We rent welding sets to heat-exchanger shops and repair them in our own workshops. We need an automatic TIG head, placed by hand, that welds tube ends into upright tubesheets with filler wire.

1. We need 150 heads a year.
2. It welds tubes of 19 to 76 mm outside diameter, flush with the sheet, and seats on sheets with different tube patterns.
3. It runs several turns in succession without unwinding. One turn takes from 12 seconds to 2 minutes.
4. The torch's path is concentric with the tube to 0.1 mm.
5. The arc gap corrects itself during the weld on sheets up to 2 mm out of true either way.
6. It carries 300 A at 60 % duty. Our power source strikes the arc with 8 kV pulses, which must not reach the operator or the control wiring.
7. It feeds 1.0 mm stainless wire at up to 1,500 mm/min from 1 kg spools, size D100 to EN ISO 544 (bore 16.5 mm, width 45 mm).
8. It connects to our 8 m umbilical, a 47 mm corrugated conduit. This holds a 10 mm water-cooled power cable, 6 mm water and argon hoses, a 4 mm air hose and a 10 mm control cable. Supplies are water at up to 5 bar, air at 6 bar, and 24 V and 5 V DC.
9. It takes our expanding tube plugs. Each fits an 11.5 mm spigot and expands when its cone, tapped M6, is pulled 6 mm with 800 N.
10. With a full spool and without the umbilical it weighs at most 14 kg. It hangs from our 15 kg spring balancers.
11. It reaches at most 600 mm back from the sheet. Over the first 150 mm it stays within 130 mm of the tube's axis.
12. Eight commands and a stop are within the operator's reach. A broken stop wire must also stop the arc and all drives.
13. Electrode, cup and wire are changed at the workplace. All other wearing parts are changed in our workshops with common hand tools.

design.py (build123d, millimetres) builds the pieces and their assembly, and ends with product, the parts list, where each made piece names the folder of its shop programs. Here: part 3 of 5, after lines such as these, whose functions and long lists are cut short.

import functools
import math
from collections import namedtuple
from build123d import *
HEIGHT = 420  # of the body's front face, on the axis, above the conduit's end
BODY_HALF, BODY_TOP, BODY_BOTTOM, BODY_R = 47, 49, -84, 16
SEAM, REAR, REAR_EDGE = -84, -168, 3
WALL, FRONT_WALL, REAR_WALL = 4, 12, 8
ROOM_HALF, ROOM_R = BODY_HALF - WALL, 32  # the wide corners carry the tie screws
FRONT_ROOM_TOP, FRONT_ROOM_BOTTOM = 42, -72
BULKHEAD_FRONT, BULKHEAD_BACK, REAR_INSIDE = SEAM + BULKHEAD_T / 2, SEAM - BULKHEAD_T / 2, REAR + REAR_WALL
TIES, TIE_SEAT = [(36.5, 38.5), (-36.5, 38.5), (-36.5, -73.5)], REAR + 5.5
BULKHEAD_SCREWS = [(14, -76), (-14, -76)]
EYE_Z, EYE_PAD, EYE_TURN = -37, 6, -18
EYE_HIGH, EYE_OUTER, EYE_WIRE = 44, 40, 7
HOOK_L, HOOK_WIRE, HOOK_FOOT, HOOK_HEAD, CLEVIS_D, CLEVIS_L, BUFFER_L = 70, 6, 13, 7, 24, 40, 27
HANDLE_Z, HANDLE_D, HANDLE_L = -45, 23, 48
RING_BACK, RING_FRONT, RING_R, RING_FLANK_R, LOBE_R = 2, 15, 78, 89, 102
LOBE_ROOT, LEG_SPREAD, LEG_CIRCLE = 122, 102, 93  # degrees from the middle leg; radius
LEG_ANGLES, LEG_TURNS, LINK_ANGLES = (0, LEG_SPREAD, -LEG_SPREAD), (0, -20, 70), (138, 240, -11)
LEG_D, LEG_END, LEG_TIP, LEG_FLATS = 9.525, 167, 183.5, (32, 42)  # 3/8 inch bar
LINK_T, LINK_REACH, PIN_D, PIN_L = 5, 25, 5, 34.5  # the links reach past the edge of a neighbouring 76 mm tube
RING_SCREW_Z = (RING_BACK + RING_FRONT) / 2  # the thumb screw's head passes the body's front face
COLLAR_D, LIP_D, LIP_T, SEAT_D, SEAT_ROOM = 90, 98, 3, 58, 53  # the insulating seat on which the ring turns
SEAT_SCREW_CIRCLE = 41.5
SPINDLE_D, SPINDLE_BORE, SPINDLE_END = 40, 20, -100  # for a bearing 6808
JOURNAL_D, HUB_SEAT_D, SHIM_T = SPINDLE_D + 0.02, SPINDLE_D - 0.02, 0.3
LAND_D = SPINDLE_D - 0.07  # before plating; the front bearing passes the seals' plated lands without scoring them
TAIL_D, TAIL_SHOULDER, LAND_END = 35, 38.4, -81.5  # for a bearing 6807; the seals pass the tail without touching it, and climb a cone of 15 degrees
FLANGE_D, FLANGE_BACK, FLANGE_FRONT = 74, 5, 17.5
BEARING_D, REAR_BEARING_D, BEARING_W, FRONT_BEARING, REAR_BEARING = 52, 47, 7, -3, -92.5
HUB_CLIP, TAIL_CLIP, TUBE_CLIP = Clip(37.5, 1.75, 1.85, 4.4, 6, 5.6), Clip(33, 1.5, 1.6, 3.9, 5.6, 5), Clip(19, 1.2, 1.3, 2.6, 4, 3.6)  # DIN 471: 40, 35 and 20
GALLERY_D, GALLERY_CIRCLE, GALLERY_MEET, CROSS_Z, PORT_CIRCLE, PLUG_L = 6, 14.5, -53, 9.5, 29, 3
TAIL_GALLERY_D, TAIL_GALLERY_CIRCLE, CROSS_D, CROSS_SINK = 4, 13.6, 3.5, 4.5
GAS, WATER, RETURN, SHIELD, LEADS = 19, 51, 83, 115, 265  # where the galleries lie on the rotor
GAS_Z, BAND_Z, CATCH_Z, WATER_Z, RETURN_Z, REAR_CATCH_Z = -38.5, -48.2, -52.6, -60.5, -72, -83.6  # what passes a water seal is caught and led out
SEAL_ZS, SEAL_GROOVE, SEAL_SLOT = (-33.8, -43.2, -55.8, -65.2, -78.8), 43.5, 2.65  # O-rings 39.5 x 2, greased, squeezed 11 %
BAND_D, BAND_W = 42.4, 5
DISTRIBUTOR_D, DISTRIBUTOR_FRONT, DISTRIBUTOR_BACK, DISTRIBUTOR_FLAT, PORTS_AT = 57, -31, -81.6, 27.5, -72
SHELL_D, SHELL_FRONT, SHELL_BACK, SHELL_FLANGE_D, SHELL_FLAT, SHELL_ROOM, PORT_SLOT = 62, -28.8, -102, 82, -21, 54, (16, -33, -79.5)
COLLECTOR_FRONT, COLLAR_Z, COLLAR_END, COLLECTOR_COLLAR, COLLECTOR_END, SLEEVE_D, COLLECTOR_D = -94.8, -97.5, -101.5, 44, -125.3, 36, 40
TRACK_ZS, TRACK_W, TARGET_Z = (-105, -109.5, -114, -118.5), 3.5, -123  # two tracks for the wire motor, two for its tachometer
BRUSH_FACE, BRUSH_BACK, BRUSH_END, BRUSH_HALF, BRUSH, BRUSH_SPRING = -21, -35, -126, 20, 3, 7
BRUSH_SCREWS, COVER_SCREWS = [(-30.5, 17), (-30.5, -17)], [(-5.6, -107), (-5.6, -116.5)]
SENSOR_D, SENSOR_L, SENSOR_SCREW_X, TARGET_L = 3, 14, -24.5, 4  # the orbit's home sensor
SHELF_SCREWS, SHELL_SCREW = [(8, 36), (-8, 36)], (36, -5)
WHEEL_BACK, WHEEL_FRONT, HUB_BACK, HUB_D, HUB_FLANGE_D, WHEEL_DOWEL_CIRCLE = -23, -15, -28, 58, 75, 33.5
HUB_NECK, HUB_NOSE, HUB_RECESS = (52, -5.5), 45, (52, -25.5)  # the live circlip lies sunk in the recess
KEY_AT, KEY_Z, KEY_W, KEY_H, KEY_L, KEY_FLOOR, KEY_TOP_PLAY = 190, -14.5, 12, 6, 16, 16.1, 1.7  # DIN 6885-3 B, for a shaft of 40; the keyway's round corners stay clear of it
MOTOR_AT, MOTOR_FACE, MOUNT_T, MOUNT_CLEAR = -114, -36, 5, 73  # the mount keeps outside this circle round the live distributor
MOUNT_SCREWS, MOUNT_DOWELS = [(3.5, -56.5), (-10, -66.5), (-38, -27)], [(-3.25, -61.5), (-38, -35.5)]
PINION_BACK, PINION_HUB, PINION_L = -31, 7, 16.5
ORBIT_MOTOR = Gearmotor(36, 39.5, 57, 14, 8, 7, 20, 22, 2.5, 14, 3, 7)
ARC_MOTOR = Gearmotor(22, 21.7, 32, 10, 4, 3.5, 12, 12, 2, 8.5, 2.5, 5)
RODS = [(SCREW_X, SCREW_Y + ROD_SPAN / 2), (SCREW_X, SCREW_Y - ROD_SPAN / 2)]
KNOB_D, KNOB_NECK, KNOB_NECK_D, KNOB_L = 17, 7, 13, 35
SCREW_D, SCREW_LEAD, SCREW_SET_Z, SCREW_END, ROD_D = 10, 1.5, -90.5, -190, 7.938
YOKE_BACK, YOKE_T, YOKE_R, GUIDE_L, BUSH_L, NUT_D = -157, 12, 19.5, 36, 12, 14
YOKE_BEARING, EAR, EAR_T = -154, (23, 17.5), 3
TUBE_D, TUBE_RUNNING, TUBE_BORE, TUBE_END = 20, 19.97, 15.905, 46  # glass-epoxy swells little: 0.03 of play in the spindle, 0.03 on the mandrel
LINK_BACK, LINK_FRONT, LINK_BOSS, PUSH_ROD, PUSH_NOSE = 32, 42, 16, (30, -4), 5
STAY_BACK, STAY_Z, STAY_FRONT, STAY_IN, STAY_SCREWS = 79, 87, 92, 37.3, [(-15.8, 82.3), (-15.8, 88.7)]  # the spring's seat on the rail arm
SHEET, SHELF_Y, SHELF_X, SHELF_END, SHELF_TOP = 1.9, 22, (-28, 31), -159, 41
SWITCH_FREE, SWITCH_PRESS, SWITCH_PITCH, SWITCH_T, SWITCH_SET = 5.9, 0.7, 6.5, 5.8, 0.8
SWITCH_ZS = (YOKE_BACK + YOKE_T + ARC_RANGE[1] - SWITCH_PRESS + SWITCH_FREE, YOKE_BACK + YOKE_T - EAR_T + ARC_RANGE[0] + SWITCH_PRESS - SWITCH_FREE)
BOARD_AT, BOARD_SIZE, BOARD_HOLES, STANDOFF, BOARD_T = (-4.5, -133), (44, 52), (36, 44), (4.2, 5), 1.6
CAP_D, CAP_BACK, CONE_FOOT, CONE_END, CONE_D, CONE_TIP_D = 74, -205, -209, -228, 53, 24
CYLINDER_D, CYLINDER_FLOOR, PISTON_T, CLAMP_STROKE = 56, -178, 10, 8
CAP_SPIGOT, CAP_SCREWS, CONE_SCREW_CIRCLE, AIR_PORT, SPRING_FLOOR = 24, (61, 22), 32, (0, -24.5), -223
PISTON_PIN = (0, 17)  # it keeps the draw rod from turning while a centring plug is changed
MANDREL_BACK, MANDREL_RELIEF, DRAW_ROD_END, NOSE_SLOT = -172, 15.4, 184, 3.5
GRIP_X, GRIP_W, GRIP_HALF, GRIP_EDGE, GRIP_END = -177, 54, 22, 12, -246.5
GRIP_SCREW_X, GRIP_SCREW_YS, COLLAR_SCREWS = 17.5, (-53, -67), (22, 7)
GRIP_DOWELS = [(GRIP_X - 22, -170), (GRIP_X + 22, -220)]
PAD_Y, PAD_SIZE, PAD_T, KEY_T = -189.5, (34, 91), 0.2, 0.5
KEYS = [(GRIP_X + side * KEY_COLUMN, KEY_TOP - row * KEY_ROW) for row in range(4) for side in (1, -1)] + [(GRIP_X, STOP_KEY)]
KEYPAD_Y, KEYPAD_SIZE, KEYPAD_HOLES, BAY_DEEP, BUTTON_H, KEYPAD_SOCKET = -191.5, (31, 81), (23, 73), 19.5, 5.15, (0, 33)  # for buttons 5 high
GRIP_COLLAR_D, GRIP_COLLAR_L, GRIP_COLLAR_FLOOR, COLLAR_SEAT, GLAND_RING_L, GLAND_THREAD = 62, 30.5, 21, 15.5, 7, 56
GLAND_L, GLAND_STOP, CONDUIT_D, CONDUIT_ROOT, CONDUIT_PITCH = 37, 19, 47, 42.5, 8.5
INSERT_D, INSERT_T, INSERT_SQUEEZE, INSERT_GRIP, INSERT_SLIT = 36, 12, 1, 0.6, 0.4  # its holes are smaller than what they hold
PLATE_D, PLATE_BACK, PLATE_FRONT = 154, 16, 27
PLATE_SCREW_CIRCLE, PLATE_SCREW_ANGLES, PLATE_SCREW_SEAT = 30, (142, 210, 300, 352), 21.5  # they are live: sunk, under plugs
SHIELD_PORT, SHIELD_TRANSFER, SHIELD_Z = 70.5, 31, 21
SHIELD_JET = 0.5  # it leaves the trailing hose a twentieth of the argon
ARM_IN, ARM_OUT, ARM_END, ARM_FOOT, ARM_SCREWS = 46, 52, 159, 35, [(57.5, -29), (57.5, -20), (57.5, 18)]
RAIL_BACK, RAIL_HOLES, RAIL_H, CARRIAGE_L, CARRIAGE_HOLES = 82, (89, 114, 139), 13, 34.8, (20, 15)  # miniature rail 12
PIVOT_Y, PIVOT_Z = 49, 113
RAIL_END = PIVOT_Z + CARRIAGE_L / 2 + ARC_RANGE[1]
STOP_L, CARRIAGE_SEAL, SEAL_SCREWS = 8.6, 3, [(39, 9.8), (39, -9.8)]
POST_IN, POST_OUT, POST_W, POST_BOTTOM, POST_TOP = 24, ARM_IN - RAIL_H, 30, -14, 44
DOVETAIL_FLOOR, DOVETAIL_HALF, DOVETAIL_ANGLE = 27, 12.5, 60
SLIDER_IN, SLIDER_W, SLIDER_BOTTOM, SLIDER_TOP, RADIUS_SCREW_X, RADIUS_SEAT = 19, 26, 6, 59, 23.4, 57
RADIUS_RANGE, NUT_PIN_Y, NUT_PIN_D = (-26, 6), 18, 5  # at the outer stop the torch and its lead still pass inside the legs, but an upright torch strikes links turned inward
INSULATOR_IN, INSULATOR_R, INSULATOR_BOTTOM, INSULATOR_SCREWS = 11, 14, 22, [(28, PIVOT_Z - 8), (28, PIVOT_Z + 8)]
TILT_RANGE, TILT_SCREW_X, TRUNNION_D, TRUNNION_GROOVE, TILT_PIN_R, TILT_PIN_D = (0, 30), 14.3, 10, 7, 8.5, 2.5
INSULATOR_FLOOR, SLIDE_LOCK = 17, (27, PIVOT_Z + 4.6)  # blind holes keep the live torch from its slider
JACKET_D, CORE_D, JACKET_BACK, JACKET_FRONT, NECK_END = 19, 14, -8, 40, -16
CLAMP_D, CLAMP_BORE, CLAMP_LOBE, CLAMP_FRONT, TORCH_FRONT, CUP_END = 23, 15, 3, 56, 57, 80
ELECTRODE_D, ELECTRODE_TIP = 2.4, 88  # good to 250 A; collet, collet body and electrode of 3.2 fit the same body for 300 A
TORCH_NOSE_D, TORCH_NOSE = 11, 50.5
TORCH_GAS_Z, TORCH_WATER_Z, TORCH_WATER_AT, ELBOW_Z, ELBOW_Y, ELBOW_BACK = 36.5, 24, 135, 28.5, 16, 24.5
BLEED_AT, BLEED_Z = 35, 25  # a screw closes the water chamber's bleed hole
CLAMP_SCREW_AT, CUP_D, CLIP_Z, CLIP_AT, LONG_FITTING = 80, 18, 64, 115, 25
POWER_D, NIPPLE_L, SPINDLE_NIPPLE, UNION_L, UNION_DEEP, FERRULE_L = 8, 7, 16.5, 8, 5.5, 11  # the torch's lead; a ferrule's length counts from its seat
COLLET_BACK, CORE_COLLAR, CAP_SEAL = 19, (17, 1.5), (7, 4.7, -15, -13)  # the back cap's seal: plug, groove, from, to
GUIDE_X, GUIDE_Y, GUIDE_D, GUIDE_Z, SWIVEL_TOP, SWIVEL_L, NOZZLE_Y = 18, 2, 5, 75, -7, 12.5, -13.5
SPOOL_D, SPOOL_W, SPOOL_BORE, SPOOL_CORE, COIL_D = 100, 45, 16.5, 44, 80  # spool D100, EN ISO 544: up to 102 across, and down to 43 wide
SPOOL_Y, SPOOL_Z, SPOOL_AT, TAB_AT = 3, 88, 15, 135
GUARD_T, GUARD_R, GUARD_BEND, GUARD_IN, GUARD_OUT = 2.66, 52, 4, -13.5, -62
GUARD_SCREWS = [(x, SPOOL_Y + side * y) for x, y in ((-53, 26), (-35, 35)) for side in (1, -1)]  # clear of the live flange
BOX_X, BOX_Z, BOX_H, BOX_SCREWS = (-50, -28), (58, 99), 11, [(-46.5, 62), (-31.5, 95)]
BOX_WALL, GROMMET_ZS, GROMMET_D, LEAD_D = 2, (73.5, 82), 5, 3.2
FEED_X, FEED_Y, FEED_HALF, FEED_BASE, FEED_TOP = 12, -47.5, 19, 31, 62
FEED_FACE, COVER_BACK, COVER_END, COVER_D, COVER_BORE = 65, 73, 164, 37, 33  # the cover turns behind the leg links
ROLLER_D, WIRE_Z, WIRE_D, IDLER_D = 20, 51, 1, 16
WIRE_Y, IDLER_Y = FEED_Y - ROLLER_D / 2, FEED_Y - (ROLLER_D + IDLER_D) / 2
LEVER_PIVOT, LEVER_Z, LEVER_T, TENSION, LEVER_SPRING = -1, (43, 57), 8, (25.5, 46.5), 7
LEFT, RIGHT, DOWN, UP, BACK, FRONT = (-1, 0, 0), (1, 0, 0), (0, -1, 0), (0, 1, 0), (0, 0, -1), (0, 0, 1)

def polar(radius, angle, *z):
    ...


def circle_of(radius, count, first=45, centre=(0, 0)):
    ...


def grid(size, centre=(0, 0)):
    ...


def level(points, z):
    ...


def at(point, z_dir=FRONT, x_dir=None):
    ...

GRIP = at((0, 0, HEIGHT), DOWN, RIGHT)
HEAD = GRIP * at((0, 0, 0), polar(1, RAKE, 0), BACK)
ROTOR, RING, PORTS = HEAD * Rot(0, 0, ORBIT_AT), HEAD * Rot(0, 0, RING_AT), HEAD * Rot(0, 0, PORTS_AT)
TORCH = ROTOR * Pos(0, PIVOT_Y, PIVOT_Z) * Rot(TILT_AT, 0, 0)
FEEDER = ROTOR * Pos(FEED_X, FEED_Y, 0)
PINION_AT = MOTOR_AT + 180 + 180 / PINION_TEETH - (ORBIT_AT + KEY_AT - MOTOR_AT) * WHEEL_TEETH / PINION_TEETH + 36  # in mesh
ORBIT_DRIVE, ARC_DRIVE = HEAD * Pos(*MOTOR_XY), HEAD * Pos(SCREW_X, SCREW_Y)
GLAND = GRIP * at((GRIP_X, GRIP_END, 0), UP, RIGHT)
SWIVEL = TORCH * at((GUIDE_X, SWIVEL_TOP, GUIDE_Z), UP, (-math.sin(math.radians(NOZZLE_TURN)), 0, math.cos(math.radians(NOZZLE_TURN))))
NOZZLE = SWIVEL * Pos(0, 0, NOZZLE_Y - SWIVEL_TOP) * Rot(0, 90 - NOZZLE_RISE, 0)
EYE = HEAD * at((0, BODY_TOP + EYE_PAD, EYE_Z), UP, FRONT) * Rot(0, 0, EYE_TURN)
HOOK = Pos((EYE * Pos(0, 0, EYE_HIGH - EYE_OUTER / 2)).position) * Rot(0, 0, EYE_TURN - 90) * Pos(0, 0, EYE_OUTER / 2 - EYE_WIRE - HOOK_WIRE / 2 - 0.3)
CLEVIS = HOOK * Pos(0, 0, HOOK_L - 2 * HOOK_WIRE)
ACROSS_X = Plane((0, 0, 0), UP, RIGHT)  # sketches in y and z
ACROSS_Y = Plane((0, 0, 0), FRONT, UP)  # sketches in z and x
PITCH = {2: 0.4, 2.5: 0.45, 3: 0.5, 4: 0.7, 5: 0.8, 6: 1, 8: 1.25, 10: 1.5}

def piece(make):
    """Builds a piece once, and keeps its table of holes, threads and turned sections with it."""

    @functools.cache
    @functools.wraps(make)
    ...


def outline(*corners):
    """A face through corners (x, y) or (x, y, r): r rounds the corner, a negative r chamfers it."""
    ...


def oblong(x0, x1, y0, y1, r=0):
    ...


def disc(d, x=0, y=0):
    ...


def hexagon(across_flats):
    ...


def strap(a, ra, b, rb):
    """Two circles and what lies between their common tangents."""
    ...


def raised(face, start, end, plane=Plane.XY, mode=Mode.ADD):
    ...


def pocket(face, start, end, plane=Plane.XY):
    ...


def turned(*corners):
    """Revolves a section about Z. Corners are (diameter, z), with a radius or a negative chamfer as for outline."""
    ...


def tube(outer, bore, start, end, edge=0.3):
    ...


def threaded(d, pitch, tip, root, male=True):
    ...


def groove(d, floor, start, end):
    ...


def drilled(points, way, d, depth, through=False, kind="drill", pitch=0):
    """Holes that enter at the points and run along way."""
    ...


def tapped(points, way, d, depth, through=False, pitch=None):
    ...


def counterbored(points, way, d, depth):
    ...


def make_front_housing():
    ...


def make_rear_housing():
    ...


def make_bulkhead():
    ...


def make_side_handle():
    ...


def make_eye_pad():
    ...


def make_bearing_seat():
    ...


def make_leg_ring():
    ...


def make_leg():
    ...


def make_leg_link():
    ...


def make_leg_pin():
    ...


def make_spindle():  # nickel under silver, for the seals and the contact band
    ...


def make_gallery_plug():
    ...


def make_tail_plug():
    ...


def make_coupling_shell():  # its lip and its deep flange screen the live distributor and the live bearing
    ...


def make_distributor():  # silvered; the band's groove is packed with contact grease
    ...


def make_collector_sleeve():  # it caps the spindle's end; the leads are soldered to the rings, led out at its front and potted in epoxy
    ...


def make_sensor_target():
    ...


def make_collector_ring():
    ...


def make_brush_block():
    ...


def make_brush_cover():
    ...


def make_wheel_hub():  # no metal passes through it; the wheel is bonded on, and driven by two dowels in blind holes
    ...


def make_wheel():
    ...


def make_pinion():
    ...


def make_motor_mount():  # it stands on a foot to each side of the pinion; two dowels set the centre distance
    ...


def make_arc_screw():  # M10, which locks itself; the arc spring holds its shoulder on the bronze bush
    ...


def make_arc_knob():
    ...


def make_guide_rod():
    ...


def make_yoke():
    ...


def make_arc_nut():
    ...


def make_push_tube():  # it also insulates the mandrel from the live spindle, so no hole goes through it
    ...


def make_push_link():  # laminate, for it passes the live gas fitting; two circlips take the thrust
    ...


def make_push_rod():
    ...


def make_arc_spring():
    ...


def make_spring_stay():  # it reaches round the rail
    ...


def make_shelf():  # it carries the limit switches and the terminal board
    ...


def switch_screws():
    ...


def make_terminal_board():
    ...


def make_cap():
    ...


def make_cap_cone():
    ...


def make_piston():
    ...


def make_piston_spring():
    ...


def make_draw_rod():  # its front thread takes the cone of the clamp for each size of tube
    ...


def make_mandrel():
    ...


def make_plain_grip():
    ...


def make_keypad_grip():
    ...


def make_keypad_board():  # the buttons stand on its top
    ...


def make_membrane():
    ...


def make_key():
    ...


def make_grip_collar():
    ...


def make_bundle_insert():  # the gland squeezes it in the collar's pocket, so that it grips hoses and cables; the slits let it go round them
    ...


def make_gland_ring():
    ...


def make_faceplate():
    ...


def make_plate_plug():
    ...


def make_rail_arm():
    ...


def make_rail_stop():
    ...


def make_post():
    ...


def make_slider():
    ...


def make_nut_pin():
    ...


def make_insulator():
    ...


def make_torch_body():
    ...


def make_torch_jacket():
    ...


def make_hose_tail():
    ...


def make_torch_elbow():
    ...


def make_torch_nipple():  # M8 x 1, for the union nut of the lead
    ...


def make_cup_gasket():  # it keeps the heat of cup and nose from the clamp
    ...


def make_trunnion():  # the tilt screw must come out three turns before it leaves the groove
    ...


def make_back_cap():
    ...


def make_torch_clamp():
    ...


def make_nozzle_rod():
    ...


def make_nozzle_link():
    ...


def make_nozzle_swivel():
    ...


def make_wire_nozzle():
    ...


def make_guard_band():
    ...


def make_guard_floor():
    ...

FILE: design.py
# ================================================================ standard parts
SOCKET = {2: 1.5, 2.5: 2, 3: 2.5, 4: 3, 5: 4}


def shank(d, length, top=0):
    return [(d, top), (d, -length, -0.7 * PITCH[d]), (0, -length)]


@piece
def make_cap_screw(d, length):  # ISO 4762
    head = {2: 3.8, 2.5: 4.5, 3: 5.5, 4: 7, 5: 8.5}[d]
    with BuildPart() as part:
        turned((0, d), (head, d, -0.1 * d), (head, 0), *shank(d, length))
        pocket(hexagon(SOCKET[d]), 0.45 * d, d)
        threaded(d, PITCH[d], -length, 0)
    return part.part


@piece
def make_button_screw(d, length):  # ISO 7380
    head, high = 1.9 * d, 0.55 * d
    with BuildPart() as part:
        turned((0, high), (0.62 * head, high, 0.3 * d), (head, 0.15 * high), (head, 0), *shank(d, length))
        pocket(hexagon(SOCKET[d] - 0.5), 0.3 * high, high)
    return part.part


@piece
def make_pan_screw(d, length):  # ISO 7045
    head, high = 1.87 * d, 0.8 * d
    with BuildPart() as part:
        turned((0, high), (0.6 * head, high, 0.4 * d), (head, 0.45 * high), (head, 0), *shank(d, length))
        pocket(oblong(-0.5 * d, 0.5 * d, -0.1 * d, 0.1 * d) + oblong(-0.1 * d, 0.1 * d, -0.5 * d, 0.5 * d), 0.4 * high, high)
    return part.part


@piece
def make_sunk_screw(d, length):  # ISO 10642
    with BuildPart() as part:
        turned((0, 0), (2.24 * d, 0), *shank(d, length, -0.62 * d))
        pocket(hexagon(SOCKET[d] - 0.5), -0.45 * d, 0)
    return part.part


@piece
def make_set_screw(d, length):  # ISO 4026
    with BuildPart() as part:
        turned((0, 0), *shank(d, length))
        pocket(hexagon(d / 2), -0.4 * length, 0)
        threaded(d, PITCH[d], -length, 0)
    return part.part


@piece
def make_thumb_screw(d, length, head, high):
    with BuildPart() as part:
        turned((0, high), (head, high, -0.6), (head, 0, -0.6), *shank(d, length))
        threaded(d, PITCH[d], -length, 0)
    return part.part


@piece
def make_nut(d, flats, high, collar=0):  # ISO 4032, or with a collar ISO 10511
    corner, cut = flats / math.cos(math.radians(30)) + 0.1, 0.05 * flats
    with BuildPart() as part:
        turned((d, 0), (flats - 0.1, 0), (corner, cut), (corner, high - cut), (flats - 0.1, high), (d, high))
        raised(hexagon(flats), 0, high, mode=Mode.INTERSECT)
        if collar:
            turned((d, high), (flats - 0.3, high), (flats - 0.3, high + collar, -0.4), (d, high + collar))
    return part.part


@piece
def make_sleeve(outer, bore, length, edge=0):  # washers, spacers, plain bushes and dowels
    with BuildPart() as part:
        tube(outer, bore, 0, length, edge)
    return part.part


@piece
def make_spring_washer():  # DIN 127, M6, as its nut presses it flat
    with BuildPart() as part:
        tube(11.8, 6.1, 0, 1.6, 0)
        pocket(oblong(0, 7, -0.3, 0.3), 0, 1.6)
    return part.part


@piece
def make_flanged_bush():
    with BuildPart() as part:
        turned((6.02, -REAR_WALL), (10, -REAR_WALL, -0.3), (10, 0), (14, 0), (14, 2), (6.02, 2))
    return part.part


@piece
def make_grommet():
    with BuildPart() as part:
        turned((LEAD_D, 1), (7, 1, 0.6), *groove(7, GROMMET_D, 0, -BOX_WALL), (7, -BOX_WALL - 1, 0.6), (LEAD_D, -BOX_WALL - 1))
    return part.part


@piece
def make_o_ring(bore, cord):
    with BuildPart() as part:
        Torus((bore + cord) / 2, cord / 2)
    return part.part


@piece
def make_inner_ring(bore, outer, width):
    with BuildPart() as part:
        tube(bore + 0.32 * (outer - bore), bore, 0, width, 0)
    return part.part


@piece
def make_outer_ring(bore, outer, width):  # with its seals
    inner, rim = bore + 0.32 * (outer - bore) + 0.1, outer - 0.18 * (outer - bore)
    with BuildPart() as part:
        turned((inner, 0.3), (rim, 0.3), (rim, 0), (outer, 0), (outer, width), (rim, width), (rim, width - 0.3), (inner, width - 0.3))
    return part.part


@piece
def make_circlip(seat, thick, wide, lug, gap):  # DIN 471; with wide and lug negative, DIN 472
    r, span = seat / 2, gap / 2 + 0.85 * abs(lug)
    ring = lambda a, b: a - b if wide > 0 else b - a
    with BuildPart() as part:
        with BuildSketch():
            add(ring(disc(seat + 2 * lug), disc(seat)))
            add(oblong(-span, span, -seat, 0), mode=Mode.INTERSECT)
            add(ring(disc(seat + 1.6 * wide, 0, 0.2 * wide), disc(seat)))
            add(oblong(-gap / 2, gap / 2, -seat, 0), mode=Mode.SUBTRACT)
            for x in (-(span + gap / 2) / 2, (span + gap / 2) / 2):
                add(disc(0.4 * abs(lug), x, -math.sqrt((r + lug / 2) ** 2 - x ** 2)), mode=Mode.SUBTRACT)
        extrude(amount=thick)
    return part.part


def make_shaft_clip(clip):
    return make_circlip(clip.groove, clip.thick, clip.wide, clip.lug, clip.gap)


@piece
def make_parallel_key():  # DIN 6885-3 B
    with BuildPart() as part:
        raised(oblong(-KEY_W / 2, KEY_W / 2, -KEY_L / 2, KEY_L / 2), 0, KEY_H)
        chamfer(part.edges().filter_by(Axis.Y), 0.4)
    return part.part


# ================================================================ bought units
@piece
def make_motor_case(motor):  # gearhead, motor and feedback, behind the face at z = 0
    can, sensor, end = -motor.gear, -motor.gear - motor.can, -motor.gear - motor.can - motor.sensor
    with BuildPart() as part:
        turned((0, -6), (motor.shaft + 0.1, -6), (motor.shaft + 0.1, motor.boss_h), (motor.boss, motor.boss_h, -0.3), (motor.boss, 0), (motor.d, 0, -0.4), (motor.d, can),
               (motor.d - 0.6, can), (motor.d - 0.6, sensor, -0.8), (motor.d - 3, sensor), (motor.d - 3, end, -0.8), (0, end))
        tapped(level(circle_of(motor.circle, 4), 0), BACK, motor.thread, motor.deep)
    return part.part


@piece
def make_motor_shaft(motor):
    with BuildPart() as part:
        tube(motor.shaft, 0, -5.9, motor.reach)
        pocket(oblong(motor.flat - motor.shaft / 2, motor.shaft, -motor.shaft, motor.shaft), motor.boss_h + 2, motor.reach)
    return part.part


@piece
def make_contact_band():
    half, crown = BAND_W / 2, LAND_D - 0.4
    with BuildPart() as part:
        turned((BAND_D, -half), (crown + 0.6, -0.5), (crown + 0.6, 0.5), (BAND_D, half), (BAND_D - 0.6, half), (crown, 0.5), (crown, -0.5), (BAND_D - 0.6, -half))
        pocket(oblong(-BAND_D, 0, -1, 1), -half, half)
    return part.part


@piece
def make_switch_case():  # its origin lies between the screw holes
    with BuildPart() as part:
        raised(oblong(-6.4, 6.4, -SWITCH_T / 2, SWITCH_T / 2), -1.5, 5)
        for x in (-5.08, 0, 5.08):
            raised(oblong(x - 0.2, x + 0.2, -0.9, 0.9), -4.5, -1.5)
        drilled([(side * SWITCH_PITCH / 2, -SWITCH_T / 2, 0) for side in (-1, 1)], UP, 2.1, SWITCH_T, True)
        drilled([(-1.5, 0, 5)], BACK, 1.7, 2.7)
    return part.part


@piece
def make_switch_plunger():
    with BuildPart() as part:
        raised(disc(1.6, -1.5, 0), 3, SWITCH_FREE)
    return part.part


@piece
def make_brush():  # it points to +z, at the collector
    with BuildPart() as part:
        raised(disc(BRUSH), BRUSH_SPRING, -BRUSH_BACK - COLLECTOR_D / 2 + 1)
        pocket(disc(COLLECTOR_D, -BRUSH_BACK, 0), -BRUSH, BRUSH, ACROSS_Y)
    return part.part


@piece
def make_brush_spring():
    with BuildPart() as part:
        turned((0, 0), (BRUSH, 0), (BRUSH, 0.6), (2.7, 0.6), (2.7, BRUSH_SPRING), (2.1, BRUSH_SPRING), (2.1, 0.6), (0, 0.6))
    return part.part


def rail_section(play=0.0):
    """The rail in x and y, with its ball tracks."""
    side = [(ARM_IN, 6 + play), (ARM_IN - 4.5 + play, 6 + play), (ARM_IN - 5.5, 5 + play), (ARM_IN - 6.5 - play, 6 + play), (ARM_IN - 8 - play, 6 + play)]
    return outline(*side, *[(x, -y) for x, y in side[::-1]])


@piece
def make_rail():
    with BuildPart() as part:
        raised(rail_section(), RAIL_BACK, RAIL_END)
        drilled([(ARM_IN - 8, 0, z) for z in RAIL_HOLES], RIGHT, 3.5, 8, True)
        counterbored([(ARM_IN - 8, 0, z) for z in RAIL_HOLES], RIGHT, 6, 4.5)
    return part.part


@piece
def make_carriage():
    back, front = PIVOT_Z - CARRIAGE_L / 2 + CARRIAGE_SEAL, PIVOT_Z + CARRIAGE_L / 2 - CARRIAGE_SEAL
    with BuildPart() as part:
        raised(oblong(POST_OUT, ARM_IN - 3, -13.5, 13.5, -0.5), back, front)
        pocket(rail_section(0.04), back, front)
        tapped([(POST_OUT, y, z) for y, z in grid(CARRIAGE_HOLES, (0, PIVOT_Z))], RIGHT, 3, 3.8)
        tapped(level(SEAL_SCREWS, back), FRONT, 2, 4)
        tapped(level(SEAL_SCREWS, front), BACK, 2, 4)
    return part.part


@piece
def make_carriage_seal():
    with BuildPart() as part:
        raised(oblong(POST_OUT + 0.5, ARM_IN - 3, -13, 13, -1), 0, CARRIAGE_SEAL)
        pocket(rail_section(0.04), 0, CARRIAGE_SEAL)
        drilled(level(SEAL_SCREWS, 0), FRONT, 2.2, CARRIAGE_SEAL, True)
    return part.part


def barb(hose, foot):
    """The corners of a tail for a hose of that bore, from its foot to its tip."""
    return [(hose, foot), (hose, foot + 4), (hose + 0.7, foot + 4), (hose, foot + 7), (hose + 0.7, foot + 7), (hose - 0.4, foot + 10), (0, foot + 10)]


@piece
def make_barb_fitting(hose, bore):
    with BuildPart() as part:
        turned((0, -4.5), (5, -4.5, -0.4), (5, 4), *barb(hose, 4))
        raised(hexagon(8), 0, 4)
        threaded(5, PITCH[5], -4.5, 0)
        drilled([(0, 0, -4.5)], FRONT, bore, 18.5, True)
    return part.part


@piece
def make_long_fitting():  # the hose covers its long tail
    with BuildPart() as part:
        turned((0, -4.5), (5, -4.5, -0.4), (5, LONG_FITTING - 12), *barb(3.5, LONG_FITTING - 12)[:1], *barb(3.5, LONG_FITTING - 10)[1:])
        raised(hexagon(8), 0, LONG_FITTING - 12)
        threaded(5, PITCH[5], -4.5, 0)
        drilled([(0, 0, -4.5)], FRONT, 2.5, LONG_FITTING + 4.5, True)
    return part.part


@piece
def make_power_nipple():  # it stands through the faceplate, so that a spanner reaches the lead's nut
    with BuildPart() as part:
        turned((3.5, -5), (8, -5, -0.6), (8, SPINDLE_NIPPLE, -0.6), (3.5, SPINDLE_NIPPLE, -0.5))
        raised(hexagon(11) - disc(3.5), 0, SPINDLE_NIPPLE - NIPPLE_L)
        threaded(8, 1, -5, 0)
        threaded(8, 1, SPINDLE_NIPPLE, SPINDLE_NIPPLE - NIPPLE_L)
    return part.part


@piece
def make_union_nut():  # z = 0 is the end of the nipple
    end = UNION_L - UNION_DEEP
    with BuildPart() as part:
        turned((8, -UNION_DEEP), (12.8, -UNION_DEEP, -0.9), (12.8, end, -0.9), (5, end), (5, 1), (8, 1))
        raised(hexagon(11), -UNION_DEEP, end, mode=Mode.INTERSECT)
        threaded(8, 1, -UNION_DEEP, 0, False)
    return part.part


@piece
def make_ferrule():  # with the tail that the nut draws onto the nipple
    with BuildPart() as part:
        turned((3.5, 0), (6.6, 0), (6.6, 1), (4.9, 1), (4.9, 3.5), (POWER_D + 1, 3.5, 0.6), *groove(POWER_D + 1, POWER_D + 0.2, 6.5, 8), (POWER_D + 1, FERRULE_L, -0.3), (3.5, FERRULE_L))
    return part.part


@piece
def make_elbow_fitting(d, pitch, side, high, tail, bore):  # its tail points to +x
    with BuildPart() as part:
        raised(disc(d), -4.5, 0)
        raised(oblong(-side / 2, side / 2, -side / 2, side / 2, 1.5), 0, high + tail / 2 + 1)
        raised(disc(tail, 0, high), 0, side / 2 + 9, ACROSS_X)
        threaded(d, pitch, -4.5, 0)
        drilled([(0, 0, -4.5)], FRONT, bore, 4.5 + high + bore / 2)
        drilled([(side / 2 + 9, 0, high)], LEFT, bore - 0.1, side / 2 + 9)
    return part.part

@piece
def make_collet_body():
    with BuildPart() as part:
        turned((5, 48.5), (8, 48.5, -0.5), (8, TORCH_FRONT), (10, TORCH_FRONT), (10, 63), (8, 63), (8, 69), (5, 72), (2.6, 72), (2.6, 69.4), (5, 67))
        threaded(8, 1, 48.5, TORCH_FRONT)
        threaded(10, 1, 63, TORCH_FRONT)
        drilled([(4, 0, 65)], LEFT, 2, 8, True)  # the gas leaves here
        drilled([(0, 4, 65)], DOWN, 2, 8, True)
    return part.part


@piece
def make_collet():  # the back cap drives its slit cone into the collet body
    with BuildPart() as part:
        turned((2.6, COLLET_BACK), (4, COLLET_BACK), (4, 68), (2.6, 69.4), (ELECTRODE_D - 0.06, 69.4), (ELECTRODE_D - 0.06, 63), (2.6, 62))
        pocket(oblong(-3, 3, -0.2, 0.2), 54, 70)
    return part.part


@piece
def make_electrode():
    with BuildPart() as part:
        turned((0, ELECTRODE_TIP), (0.4, ELECTRODE_TIP), (ELECTRODE_D, ELECTRODE_TIP - 4), (ELECTRODE_D, ELECTRODE_TIP - 75), (0, ELECTRODE_TIP - 75))
    return part.part


@piece
def make_cup():
    with BuildPart() as part:
        turned((10, TORCH_FRONT + 1), (TORCH_NOSE_D + 1, TORCH_FRONT), (CUP_D, TORCH_FRONT, 0.8), (CUP_D, 69, 8), (12.5, CUP_END, 0.8), (8.5, CUP_END), (8.5, 75), (11.5, 70), (11.5, 63), (10, 63))
        threaded(10, 1, TORCH_FRONT + 1, 63, False)
    return part.part


@piece
def make_cup_clip():  # it holds the end of the trailing gas hose
    eye = polar(CUP_D / 2 + 2.6, CLIP_AT)
    with BuildPart() as part:
        with BuildSketch(Plane.XY.offset(CLIP_Z - 1.25)):
            add([disc(CUP_D + 2), disc(6, *eye)])
            add([disc(CUP_D), disc(4, *eye)], mode=Mode.SUBTRACT)
        extrude(amount=2.5)
    return part.part


@piece
def make_spool():
    with BuildPart() as part:
        turned((40, 0), (SPOOL_D, 0, -0.5), (SPOOL_D, 2.5), (SPOOL_CORE, 2.5), (SPOOL_CORE, SPOOL_W - 2.5), (SPOOL_D, SPOOL_W - 2.5), (SPOOL_D, SPOOL_W, -0.5), (40, SPOOL_W))
        raised(disc(21), 0, SPOOL_W)
        raised(oblong(-21, 21, -1, 1), 0, SPOOL_W)
        raised(oblong(-1, 1, -21, 21), 0, SPOOL_W)
        drilled([(0, 0, 0)], FRONT, SPOOL_BORE, SPOOL_W, True)
        drilled(level(circle_of(46, 2, 0), SPOOL_W), BACK, 3, 2.5, True)  # for the wire's end
    return part.part


@piece
def make_eye_bolt():  # the eye lies in the plane of x and z
    with BuildPart() as part:
        turned((0, 6), (15, 6, 1), (20, 3), (20, 0), *shank(10, 20))
        threaded(10, PITCH[10], -20, 0)
        with Locations(at((0, 0, EYE_HIGH - EYE_OUTER / 2), UP, FRONT)):
            Torus((EYE_OUTER - EYE_WIRE) / 2, EYE_WIRE / 2)
    return part.part


def hook_line():
    """The middle of the snap hook's wire, in x and z from its lowest point, with the gate as its last edge."""
    loop = Plane.XZ * strap((0, HOOK_FOOT), HOOK_FOOT, (0, HOOK_L - HOOK_WIRE - HOOK_HEAD), HOOK_HEAD)
    return loop.edges().sort_by(Axis.X)


@piece
def make_snap_hook():
    path = Wire(hook_line()[:-1])
    with BuildPart() as part:
        with BuildSketch(Plane(origin=path @ 0, z_dir=path % 0)):
            Circle(HOOK_WIRE / 2)
        sweep(path=path)
        drilled([path @ 0], path % 0, 3, 3)
        drilled([path @ 1], -(path % 1), 3, 3)
    return part.part


@piece
def make_hook_gate():  # with its locking sleeve
    gate = hook_line()[-1]
    with BuildPart() as part:
        with Locations(at(gate @ 0.5, gate % 0.5)):
            Cylinder(HOOK_WIRE / 2, gate.length)
            Cylinder(4.8, 14)
            Cylinder(1.45, gate.length + 5)  # hinge tongue and nose
    return part.part


@piece
def make_clevis():  # its origin is the middle of its pin
    with BuildPart() as part:
        turned((0, -8), (CLEVIS_D, -8, 2), (CLEVIS_D, CLEVIS_L - 8, -1), (10, CLEVIS_L - 8), (10, CLEVIS_L - 6), (0, CLEVIS_L - 6))
        pocket(oblong(-CLEVIS_D, CLEVIS_D, -5, 5), -8, 15)
        drilled([(0, -CLEVIS_D / 2, 0)], UP, 6, CLEVIS_D, True)
    return part.part


@piece
def make_buffer():
    with BuildPart() as part:
        turned((0, 0), (25, 0, 2), (25, BUFFER_L, 3), (0, BUFFER_L))
    return part.part


@piece
def make_gland():  # z = 0 is its shoulder
    claw = -GLAND_STOP - 0.8 * CONDUIT_PITCH  # it catches in the conduit's first groove
    with BuildPart() as part:
        turned((40, 13), (32, 13), (32, 16), (GLAND_THREAD, 16, -1), (GLAND_THREAD, 0), (GRIP_COLLAR_D - 2, 0, -0.8), (GRIP_COLLAR_D - 2, -5, -0.8), (55, -5), (55, -9), (GRIP_COLLAR_D, -9, -1),
               (GRIP_COLLAR_D, 6 - GLAND_L), (GRIP_COLLAR_D - 8, -GLAND_L, 2), (CONDUIT_D, -GLAND_L),
               (CONDUIT_D, claw - 2.5), (CONDUIT_D - 1.5, claw - 0.5), (CONDUIT_D - 1.5, claw - 0.2), (CONDUIT_D, claw - 0.2), (CONDUIT_D, -GLAND_STOP), (40, -GLAND_STOP))
        pocket(disc(2 * GRIP_COLLAR_D) - outline(*circle_of(GRIP_COLLAR_D / 2, 8, 22.5)), -5, 0)  # spanner flats
        for x, y in circle_of(GRIP_COLLAR_D / 2 + 5, 12):  # flutes of the cap nut
            pocket(disc(13, x, y), -GLAND_L, -14)
        threaded(GLAND_THREAD, 1.5, 16, 0)
    return part.part


@piece
def make_conduit():  # the first of its 8 m to the power source
    length = HEIGHT + GRIP_END - GRIP_COLLAR_L - GLAND_RING_L - GLAND_STOP
    ribs = [(d, -(k + part_of) * CONDUIT_PITCH, r) for k in range(int(length / CONDUIT_PITCH))
            for d, part_of, r in ((CONDUIT_ROOT, 0.1, 0), (CONDUIT_D, 0.2, 1.6), (CONDUIT_D, 0.8, 1.6), (CONDUIT_ROOT, 0.9, 0))]
    with BuildPart() as part:
        turned((40, 0), (CONDUIT_ROOT, 0), *ribs, (CONDUIT_ROOT, -length), (40, -length))
    return part.part


# ================================================================ assembly
if __name__ == "__main__":
    legs = [RING * Pos(polar(LEG_CIRCLE, a)) for a in LEG_ANGLES]
    links = [leg * Rot(0, 0, a) for leg, a in zip(legs, LINK_ANGLES)]
    switches = [HEAD * at((EAR[0], SHELF_Y - SWITCH_T / 2, z), way, RIGHT) for z, way in zip(SWITCH_ZS, (BACK, FRONT))]
    brushes = [HEAD * at((BRUSH_BACK, 0, z), RIGHT, UP) for z in TRACK_ZS]
    wheel, pinion = ROTOR * Rot(0, 0, KEY_AT), ORBIT_DRIVE * Rot(0, 0, PINION_AT)
    arc_motor, feed_motor = ARC_DRIVE * at((0, 0, BULKHEAD_FRONT), BACK, RIGHT), FEEDER * at((0, 0, FEED_FACE), BACK, RIGHT)
    knob, idler = ARC_DRIVE * Pos(0, 0, REAR - 0.1), ROTOR * Pos(FEED_X, IDLER_Y)
    keypad = GRIP * at((GRIP_X, KEYPAD_Y, PAD_T - GRIP_HALF + BUTTON_H + BOARD_T), BACK, LEFT)
    terminals = HEAD * at((BOARD_AT[0], SHELF_Y + STANDOFF[1], BOARD_AT[1]), UP, RIGHT)
    gland = GLAND * Pos(0, 0, -GRIP_COLLAR_L - GLAND_RING_L)
    power_elbow, air_elbow = PORTS * at((DISTRIBUTOR_FLAT, 0, RETURN_Z), RIGHT, BACK), HEAD * at((*AIR_PORT, REAR), FRONT, DOWN)
    tails = [TORCH * at(polar(JACKET_D / 2, a, z), polar(1, a, 0)) for a, z in ((180, TORCH_GAS_Z), (TORCH_WATER_AT, TORCH_WATER_Z))]
    guides = [ROTOR * at((FEED_X + way[0] * FEED_HALF, WIRE_Y, WIRE_Z), way) for way in (LEFT, RIGHT)]
    grommets = [ROTOR * at((BOX_X[1], SPOOL_Y - GUARD_R - GUARD_T - 5, z), RIGHT, FRONT) for z in GROMMET_ZS]
    lever_spring = ROTOR * at((TENSION[0], IDLER_Y - LEVER_T / 2, TENSION[1]), DOWN)
    arc_spring = ROTOR * Pos(*PUSH_ROD, LINK_FRONT)
    unions = [ROTOR * Pos(polar(PORT_CIRCLE, RETURN, FLANGE_FRONT + SPINDLE_NIPPLE)), TORCH * at((0, ELBOW_Y, ELBOW_BACK - NIPPLE_L), BACK, RIGHT)]
    galleries, clamp_z, box_y = (GAS, WATER, RETURN, SHIELD), (JACKET_FRONT + CLAMP_FRONT) / 2, SPOOL_Y - GUARD_R - GUARD_T - BOX_H
    front_bearing, rear_bearing = (SPINDLE_D, BEARING_D, BEARING_W), (TAIL_D, REAR_BEARING_D, BEARING_W)
    yoke_bearing, idler_bearing = (TUBE_D, 32, 7), (5, IDLER_D, 5)

    assembly = Compound(children=[
        HEAD * make_front_housing(),  # Front housing-1
        HEAD * make_rear_housing(),  # Rear housing-1
        HEAD * make_bulkhead(),  # Bulkhead-1
        *[HEAD * at((*p, TIE_SEAT), BACK) * make_cap_screw(5, 90) for p in TIES],  # Tie screw
        *[HEAD * at((*p, BULKHEAD_BACK), BACK) * make_cap_screw(4, 14) for p in BULKHEAD_SCREWS],  # Bulkhead screw
        HEAD * at((BODY_HALF, 0, HANDLE_Z), RIGHT) * make_side_handle(),  # Side handle-1
        HEAD * at((ROOM_HALF, 0, HANDLE_Z), LEFT) * make_nut(8, 13, 6.8),  # Handle nut-1
        EYE * Pos(0, 0, -EYE_PAD) * make_eye_pad(),  # Eye pad-1
        EYE * make_eye_bolt(),  # Eye bolt-1
        HEAD * at((0, FRONT_ROOM_TOP, EYE_Z), DOWN, RIGHT) * make_nut(10, 16, 5),  # Eye nut-1
        HOOK * make_snap_hook(),  # Snap hook-1
        HOOK * make_hook_gate(),  # Hook gate-1
        CLEVIS * make_clevis(),  # Clevis-1
        CLEVIS * at((0, -CLEVIS_D / 2, 0), UP) * make_sleeve(6, 0, CLEVIS_D, 0.6),  # Clevis pin-1
        CLEVIS * Pos(0, 0, CLEVIS_L - 6) * make_buffer(),  # Rope buffer-1

        HEAD * make_bearing_seat(),  # Bearing seat-1
        *[HEAD * at((*p, -FRONT_WALL), BACK) * make_button_screw(4, 20) for p in circle_of(SEAT_SCREW_CIRCLE, 4)],  # Seat screw
        RING * make_leg_ring(),  # Leg ring-1
        RING * at((-COLLAR_D / 2 - 35, 0, RING_SCREW_Z), LEFT) * make_thumb_screw(4, 35, 16, 7),  # Ring screw-1
        *[leg * Rot(0, 0, a) * make_leg() for leg, a in zip(legs, LEG_TURNS)],  # Leg
        *[leg * at((0, 0, RING_BACK), BACK) * make_sunk_screw(4, 12) for leg in legs],  # Leg screw
        *[link * Pos(0, 0, LEG_END) * make_leg_link() for link in links],  # Leg link
        *[link * Pos(LINK_REACH, 0, LEG_END + LINK_T) * make_leg_pin() for link in links],  # Leg pin
        *[leg * Pos(0, 0, LEG_END + LINK_T) * make_sleeve(12, 6.4, 1.6) for leg in legs],  # Leg washer
        *[leg * Pos(0, 0, LEG_END + LINK_T + 1.6) * make_spring_washer() for leg in legs],  # Spring washer
        *[leg * Pos(0, 0, LEG_END + LINK_T + 3.2) * make_nut(6, 10, 5.2) for leg in legs],  # Leg nut

        ROTOR * make_spindle(),  # Spindle-1
        *[ROTOR * at(polar(GALLERY_CIRCLE, a, FLANGE_FRONT), BACK) * make_gallery_plug() for a in galleries],  # Front plug
        *[ROTOR * at(polar(FLANGE_D / 2 - 0.3, a, CROSS_Z), polar(-1, a, 0)) * make_gallery_plug() for a in galleries],  # Side plug
        *[ROTOR * at(polar(TAIL_GALLERY_CIRCLE, a, SPINDLE_END)) * make_tail_plug() for a in (WATER, RETURN)],  # Rear plug
        ROTOR * Pos(0, 0, FRONT_BEARING) * make_inner_ring(*front_bearing),  # Spindle bearing inner-1
        HEAD * Pos(0, 0, FRONT_BEARING) * make_outer_ring(*front_bearing),  # Spindle bearing outer-1
        ROTOR * Pos(0, 0, REAR_BEARING) * make_inner_ring(*rear_bearing),  # Tail bearing inner-1
        HEAD * Pos(0, 0, REAR_BEARING) * make_outer_ring(*rear_bearing),  # Tail bearing outer-1
        ROTOR * Pos(0, 0, HUB_RECESS[1] - HUB_CLIP.thick) * make_shaft_clip(HUB_CLIP),  # Spindle clip-1
        ROTOR * Pos(0, 0, REAR_BEARING - SHIM_T - TAIL_CLIP.thick) * make_shaft_clip(TAIL_CLIP),  # Tail clip-1
        ROTOR * Pos(0, 0, REAR_BEARING - SHIM_T) * make_sleeve(40, TAIL_D + 0.1, SHIM_T),  # Bearing shim-1
        HEAD * make_coupling_shell(),  # Coupling shell-1
        HEAD * at((*SHELL_SCREW, SHELL_BACK), BACK) * make_cap_screw(3, 20),  # Shell screw-1
        PORTS * make_distributor(),  # Distributor-1
        *[HEAD * Pos(0, 0, z) * make_o_ring(39.5, 2) for z in SEAL_ZS],  # Rotary seal
        HEAD * Pos(0, 0, BAND_Z) * make_contact_band(),  # Contact band-1
        *[PORTS * at((DISTRIBUTOR_FLAT, 0, z), RIGHT, UP) * make_barb_fitting(4, 2.5) for z in (GAS_Z, WATER_Z)],  # Supply barb
        power_elbow * make_elbow_fitting(8, 1, 11, 9.5, 7, 4),  # Power elbow-1
        ROTOR * make_collector_sleeve(),  # Collector sleeve-1
        *[ROTOR * Pos(0, 0, z) * make_collector_ring() for z in TRACK_ZS],  # Collector ring
        HEAD * at((0, 0.01 - TAIL_D / 2 - 4, COLLAR_Z), DOWN) * make_set_screw(3, 4),  # Collector screw-1
        HEAD * at((TARGET_L - COLLECTOR_D / 2, 0, TARGET_Z), LEFT) * make_sensor_target(),  # Sensor target-1
        HEAD * make_brush_block(),  # Brush block-1
        *[HEAD * at((*p, BRUSH_END), BACK) * make_cap_screw(3, 45) for p in BRUSH_SCREWS],  # Brush block screw
        *[place * make_brush() for place in brushes],  # Brush
        *[place * make_brush_spring() for place in brushes],  # Brush spring
        HEAD * make_brush_cover(),  # Brush cover-1
        *[HEAD * at((BRUSH_BACK - 2, *p), LEFT) * make_button_screw(2.5, 8) for p in COVER_SCREWS],  # Brush cover screw
        HEAD * at((BRUSH_FACE + 0.4, 0, TARGET_Z), LEFT) * make_sleeve(SENSOR_D, 0, SENSOR_L, 0.2),  # Home sensor-1
        HEAD * at((SENSOR_SCREW_X, SENSOR_D / 2 + 6, TARGET_Z), UP) * make_set_screw(3, 6),  # Sensor screw-1

        wheel * make_wheel_hub(),  # Wheel hub-1
        wheel * make_wheel(),  # Wheel-1
        *[wheel * Pos(*p, WHEEL_BACK - 2.8) * make_sleeve(4, 0, 10, 0.4) for p in circle_of(WHEEL_DOWEL_CIRCLE, 2, 90)],  # Wheel dowel
        wheel * at((KEY_FLOOR, 0, KEY_Z), RIGHT, UP) * make_parallel_key(),  # Wheel key-1
        HEAD * make_motor_mount(),  # Motor mount-1
        *[HEAD * at((*p, MOTOR_FACE), BACK) * make_cap_screw(4, 35) for p in MOUNT_SCREWS],  # Mount screw
        *[HEAD * Pos(*p, -FRONT_WALL - 5) * make_sleeve(4, 0, 10, 0.4) for p in MOUNT_DOWELS],  # Mount dowel
        ORBIT_DRIVE * Pos(0, 0, MOTOR_FACE) * Rot(0, 0, MOTOR_AT) * make_motor_case(ORBIT_MOTOR),  # Orbit motor-1
        pinion * Pos(0, 0, MOTOR_FACE) * make_motor_shaft(ORBIT_MOTOR),  # Orbit motor shaft-1
        *[ORBIT_DRIVE * Pos(*p, MOTOR_FACE + MOUNT_T) * make_cap_screw(3, 10) for p in circle_of(ORBIT_MOTOR.circle, 4, MOTOR_AT + 45)],  # Orbit motor screw
        pinion * Pos(0, 0, PINION_BACK) * make_pinion(),  # Pinion-1
        pinion * at((8, 0, PINION_BACK + PINION_HUB / 2), RIGHT) * make_set_screw(4, 5),  # Pinion screw-1

        arc_motor * make_motor_case(ARC_MOTOR),  # Arc motor-1
        arc_motor * make_motor_shaft(ARC_MOTOR),  # Arc motor shaft-1
        *[ARC_DRIVE * at((*p, BULKHEAD_BACK), BACK) * make_cap_screw(2.5, 10) for p in circle_of(ARC_MOTOR.circle, 4)],  # Arc motor screw
        ARC_DRIVE * make_arc_screw(),  # Arc screw-1
        ARC_DRIVE * at((5.5, 0, SCREW_SET_Z), RIGHT) * make_set_screw(3, 4),  # Arc shaft screw-1
        ARC_DRIVE * Pos(0, 0, REAR_INSIDE) * make_flanged_bush(),  # Screw bush-1
        knob * make_arc_knob(),  # Arc knob-1
        knob * at((6.5, 0, -KNOB_NECK / 2), RIGHT) * make_set_screw(3, 4),  # Knob screw-1
        *[HEAD * Pos(*p, BULKHEAD_BACK) * make_guide_rod() for p in RODS],  # Guide rod
        *[HEAD * at((*p, REAR), BACK) * make_cap_screw(4, 16) for p in RODS],  # Rod screw
        HEAD * make_yoke(),  # Yoke-1
        ARC_DRIVE * Pos(0, 0, YOKE_BACK) * make_arc_nut(),  # Arc nut-1
        *[HEAD * Pos(*p, YOKE_BACK + z) * make_sleeve(10, 8, BUSH_L, 0.3) for z in (0.5, GUIDE_L - BUSH_L - 0.5) for p in RODS],  # Guide bush
        HEAD * Pos(0, 0, YOKE_BEARING) * make_outer_ring(*yoke_bearing),  # Yoke bearing outer-1
        ROTOR * Pos(0, 0, YOKE_BEARING) * make_inner_ring(*yoke_bearing),  # Yoke bearing inner-1
        HEAD * Pos(0, 0, YOKE_BEARING - 1.2) * make_circlip(33.7, 1.2, -3.2, -4.7, 6.6),  # Yoke clip-1
        *[ROTOR * Pos(0, 0, z) * make_shaft_clip(TUBE_CLIP) for z in (YOKE_BEARING + 7, LINK_BACK - TUBE_CLIP.thick, LINK_FRONT)],  # Tube clip
        ROTOR * make_push_tube(),  # Push tube-1
        ROTOR * make_push_link(),  # Push link-1
        ROTOR * at((0, -TUBE_RUNNING / 2 - 6, (LINK_BACK + LINK_FRONT) / 2), DOWN) * make_set_screw(3, 6),  # Link screw-1
        ROTOR * Pos(*PUSH_ROD, LINK_FRONT) * make_push_rod(),  # Push rod-1
        ROTOR * Pos(*PUSH_ROD, PIVOT_Z + POST_W / 2) * make_cap_screw(3, 35),  # Push screw-1
        arc_spring * make_arc_spring(),  # Arc spring-1
        ROTOR * make_spring_stay(),  # Spring stay-1
        *[ROTOR * at((STAY_IN, *p), LEFT) * make_cap_screw(3, 14) for p in STAY_SCREWS],  # Stay screw
        HEAD * make_shelf(),  # Shelf-1
        *[HEAD * at((*p, SHELL_BACK - SHEET), BACK) * make_cap_screw(3, 25) for p in SHELF_SCREWS],  # Shelf screw
        *[place * make_switch_case() for place in switches],  # Limit switch
        *[place * make_switch_plunger() for place in switches],  # Limit plunger
        *[HEAD * at((x, SHELF_Y + SHEET, z), UP) * make_cap_screw(2, 10) for x, z in switch_screws()],  # Switch screw
        *[HEAD * at((x, SHELF_Y - SWITCH_T, z), DOWN, FRONT) * make_nut(2, 4, 1.6) for x, z in switch_screws()],  # Switch nut
        terminals * make_terminal_board(),  # Terminal board-1
        *[terminals * Pos(*p, -STANDOFF[1]) * make_sleeve(STANDOFF[0], 3, STANDOFF[1]) for p in grid(BOARD_HOLES)],  # Standoff
        *[terminals * Pos(*p, BOARD_T) * make_cap_screw(3, 6) for p in grid(BOARD_HOLES)],  # Board screw

        HEAD * make_cap(),  # Cap-1
        HEAD * make_cap_cone(),  # Cap cone-1
        *[HEAD * Pos(*p, REAR_INSIDE) * make_cap_screw(4, 16) for p in grid(CAP_SCREWS)],  # Cap screw
        *[HEAD * at((*p, CONE_FOOT), BACK) * make_sunk_screw(3, 12) for p in circle_of(CONE_SCREW_CIRCLE, 4)],  # Cone screw
        air_elbow * make_elbow_fitting(5, PITCH[5], 8, 14, 2.5, 1.6),  # Air elbow-1
        HEAD * Pos(0, 0, MANDREL_BACK - 1) * make_o_ring(7.5, 1.5),  # Rod seal-1
        HEAD * make_mandrel(),  # Mandrel-1
        HEAD * make_draw_rod(),  # Draw rod-1
        HEAD * Pos(0, 0, CYLINDER_FLOOR) * make_piston(),  # Piston-1
        HEAD * Pos(*PISTON_PIN, CYLINDER_FLOOR - PISTON_T - 15) * make_sleeve(4, 0, 20, 0.4),  # Piston pin-1
        HEAD * Pos(0, 0, CYLINDER_FLOOR - 4 - SEAL_SLOT / 2) * make_o_ring(52, 2),  # Piston seal-1
        HEAD * Pos(0, 0, SPRING_FLOOR) * make_piston_spring(),  # Piston spring-1

        GRIP * make_plain_grip(),  # Plain grip-1
        GRIP * make_keypad_grip(),  # Keypad grip-1
        *[GRIP * Pos(*p, -5) * make_sleeve(3, 0, 10, 0.3) for p in GRIP_DOWELS],  # Grip dowel
        *[HEAD * Pos(side * GRIP_SCREW_X, y, REAR_INSIDE) * make_cap_screw(4, 16) for side in (-1, 1) for y in GRIP_SCREW_YS],  # Grip screw
        keypad * make_keypad_board(),  # Keypad board-1
        *[keypad * at((*p, 0), BACK) * make_button_screw(2.5, 5) for p in grid(KEYPAD_HOLES)],  # Keypad screw
        GRIP * Pos(GRIP_X, PAD_Y, -GRIP_HALF) * make_membrane(),  # Membrane-1
        *[GRIP * Pos(*p, -GRIP_HALF - KEY_T) * make_key() for p in KEYS[:-1]],  # Key
        GRIP * Pos(*KEYS[-1], -GRIP_HALF - KEY_T) * make_key(),  # Stop key-1
        GLAND * make_grip_collar(),  # Grip collar-1
        *[GLAND * at((*p, -COLLAR_SEAT), BACK) * make_cap_screw(4, 25) for p in grid([2 * v for v in COLLAR_SCREWS])],  # Collar screw
        GLAND * Pos(0, 0, -GRIP_COLLAR_L) * make_gland_ring(),  # Gland ring-1
        GLAND * Pos(0, 0, -INSERT_SQUEEZE - GRIP_COLLAR_FLOOR) * make_bundle_insert(),  # Bundle insert-1
        gland * make_gland(),  # Gland-1
        gland * Pos(0, 0, -GLAND_STOP) * make_conduit(),  # Conduit-1

        ROTOR * make_faceplate(),  # Faceplate-1
        *[ROTOR * Pos(polar(PLATE_SCREW_CIRCLE, a, PLATE_SCREW_SEAT)) * make_button_screw(4, 12) for a in PLATE_SCREW_ANGLES],  # Faceplate screw
        *[ROTOR * Pos(polar(PLATE_SCREW_CIRCLE, a, PLATE_FRONT - 0.2 - PLUG_L)) * make_sleeve(8.5, 0, PLUG_L, 0.4) for a in PLATE_SCREW_ANGLES],  # Screw plug
        ROTOR * at(polar(PLATE_D / 2 - 0.1, SHIELD, SHIELD_Z), polar(-1, SHIELD, 0)) * make_plate_plug(),  # Plate plug-1
        ROTOR * Pos(polar(SHIELD_TRANSFER, SHIELD, FLANGE_FRONT - 0.575)) * make_o_ring(4, 1.5),  # Shield seal-1
        ROTOR * Pos(polar(SHIELD_PORT, SHIELD, PLATE_FRONT)) * make_barb_fitting(2.5, SHIELD_JET),  # Shield barb-1
        *[ROTOR * Pos(polar(PORT_CIRCLE, a, FLANGE_FRONT)) * make_long_fitting() for a in (GAS, WATER)],  # Hose fitting
        ROTOR * Pos(polar(PORT_CIRCLE, RETURN, FLANGE_FRONT)) * make_power_nipple(),  # Power nipple-1
        *[place * make_union_nut() for place in unions],  # Union nut
        *[place * make_ferrule() for place in unions],  # Ferrule
        ROTOR * make_rail_arm(),  # Rail arm-1
        *[ROTOR * Pos(*p, ARM_FOOT) * make_cap_screw(4, 16) for p in ARM_SCREWS],  # Arm screw
        ROTOR * make_rail(),  # Rail-1
        *[ROTOR * at((ARM_IN - 3.5, 0, z), LEFT) * make_cap_screw(3, 8) for z in RAIL_HOLES[::2]],  # Rail screw
        ROTOR * at((ARM_IN, 0, RAIL_END + STOP_L / 2), LEFT, UP) * make_rail_stop(),  # Rail stop-1
        ROTOR * at((ARM_IN - 5, 0, RAIL_END + STOP_L / 2), LEFT) * make_cap_screw(3, 10),  # Stop screw-1
        ROTOR * make_carriage(),  # Carriage-1
        ROTOR * Pos(0, 0, PIVOT_Z - CARRIAGE_L / 2) * make_carriage_seal(),  # Rear carriage seal-1
        ROTOR * Pos(0, 0, PIVOT_Z + CARRIAGE_L / 2 - CARRIAGE_SEAL) * make_carriage_seal(),  # Front carriage seal-1

        *[ROTOR * at((*p, PIVOT_Z + side * CARRIAGE_L / 2), (0, 0, side)) * make_cap_screw(2, 6) for side in (-1, 1) for p in SEAL_SCREWS],  # Seal screw
        ROTOR * make_post(),  # Post-1
        *[ROTOR * at((DOVETAIL_FLOOR + 3, *p), LEFT) * make_cap_screw(3, 6) for p in grid(CARRIAGE_HOLES, (0, PIVOT_Z))],  # Carriage screw
        ROTOR * at((RADIUS_SCREW_X, NUT_PIN_Y, PIVOT_Z), RIGHT, UP) * make_nut_pin(),  # Nut pin-1
        ROTOR * make_slider(),  # Slider-1
        ROTOR * at((DOVETAIL_FLOOR - 0.04 + 6, *SLIDE_LOCK), RIGHT) * make_set_screw(3, 6),  # Slide screw-1
        ROTOR * at((RADIUS_SCREW_X, RADIUS_SEAT, PIVOT_Z), UP) * make_cap_screw(3, 55),  # Radius screw-1
        ROTOR * at((RADIUS_SCREW_X, SLIDER_BOTTOM - 0.06, PIVOT_Z), DOWN) * make_nut(3, 5.5, 2.4, 1.6),  # Radius nut-1
        ROTOR * make_insulator(),  # Insulator-1
        *[ROTOR * at((INSULATOR_IN, *p), LEFT) * make_sunk_screw(3, 14) for p in INSULATOR_SCREWS],  # Insulator screw
        ROTOR * at((INSULATOR_FLOOR, PIVOT_Y - TILT_PIN_R, PIVOT_Z), LEFT) * make_sleeve(TILT_PIN_D, 0, 8, 0.25),  # Tilt pin-1
        ROTOR * at((TILT_SCREW_X, PIVOT_Y + TRUNNION_GROOVE / 2 + 12, PIVOT_Z), UP) * make_thumb_screw(3, 12, 11, 4),  # Tilt screw-1

        TORCH * make_torch_body(),  # Torch body-1
        TORCH * make_torch_jacket(),  # Torch jacket-1
        TORCH * make_torch_elbow(),  # Torch elbow-1
        TORCH * at((0, 0, 0), RIGHT, DOWN) * make_trunnion(),  # Trunnion-1
        *[place * make_hose_tail() for place in tails],  # Hose tail
        TORCH * at((0, ELBOW_Y, ELBOW_BACK), BACK, RIGHT) * make_torch_nipple(),  # Torch nipple-1
        TORCH * at(polar(JACKET_D / 2, BLEED_AT, BLEED_Z), polar(1, BLEED_AT, 0)) * make_pan_screw(3, 4),  # Bleed screw-1
        TORCH * make_back_cap(),  # Back cap-1
        TORCH * Pos(0, 0, (CAP_SEAL[2] + CAP_SEAL[3]) / 2) * make_o_ring(4.5, 1.5),  # Back cap seal-1
        TORCH * make_collet_body(),  # Collet body-1
        TORCH * make_collet(),  # Collet-1
        TORCH * make_electrode(),  # Electrode-1
        TORCH * make_cup_gasket(),  # Cup gasket-1
        TORCH * make_cup(),  # Cup-1
        TORCH * make_cup_clip(),  # Cup clip-1
        TORCH * make_torch_clamp(),  # Torch clamp-1
        TORCH * at(polar((CLAMP_BORE - 0.05) / 2 + 4, CLAMP_SCREW_AT, clamp_z), polar(1, CLAMP_SCREW_AT, 0)) * make_set_screw(3, 4),  # Clamp screw-1
        TORCH * at((GUIDE_X + GUIDE_D / 2 + 6, GUIDE_Y, clamp_z), RIGHT) * make_set_screw(3, 6),  # Nozzle rod screw-1
        TORCH * Pos(GUIDE_X, GUIDE_Y) * make_nozzle_rod(),  # Nozzle rod-1
        TORCH * make_nozzle_link(),  # Nozzle link-1
        *[TORCH * at((GUIDE_X + d / 2 + 5, y, GUIDE_Z), RIGHT) * make_button_screw(3, 5) for d, y in ((GUIDE_D, GUIDE_Y), (3.9, SWIVEL_TOP + 2.7))],  # Nozzle link screw
        SWIVEL * make_nozzle_swivel(),  # Nozzle swivel-1
        SWIVEL * at((0, 0, -SWIVEL_L + 0.02), BACK) * make_set_screw(3, 3),  # Swivel screw-1
        NOZZLE * make_wire_nozzle(),  # Wire nozzle-1

        ROTOR * make_guard_band(),  # Guard band-1
        ROTOR * make_guard_floor(),  # Guard floor-1
        *[ROTOR * Pos(*p, PLATE_FRONT + GUARD_T) * make_button_screw(4, 12) for p in GUARD_SCREWS],  # Guard screw
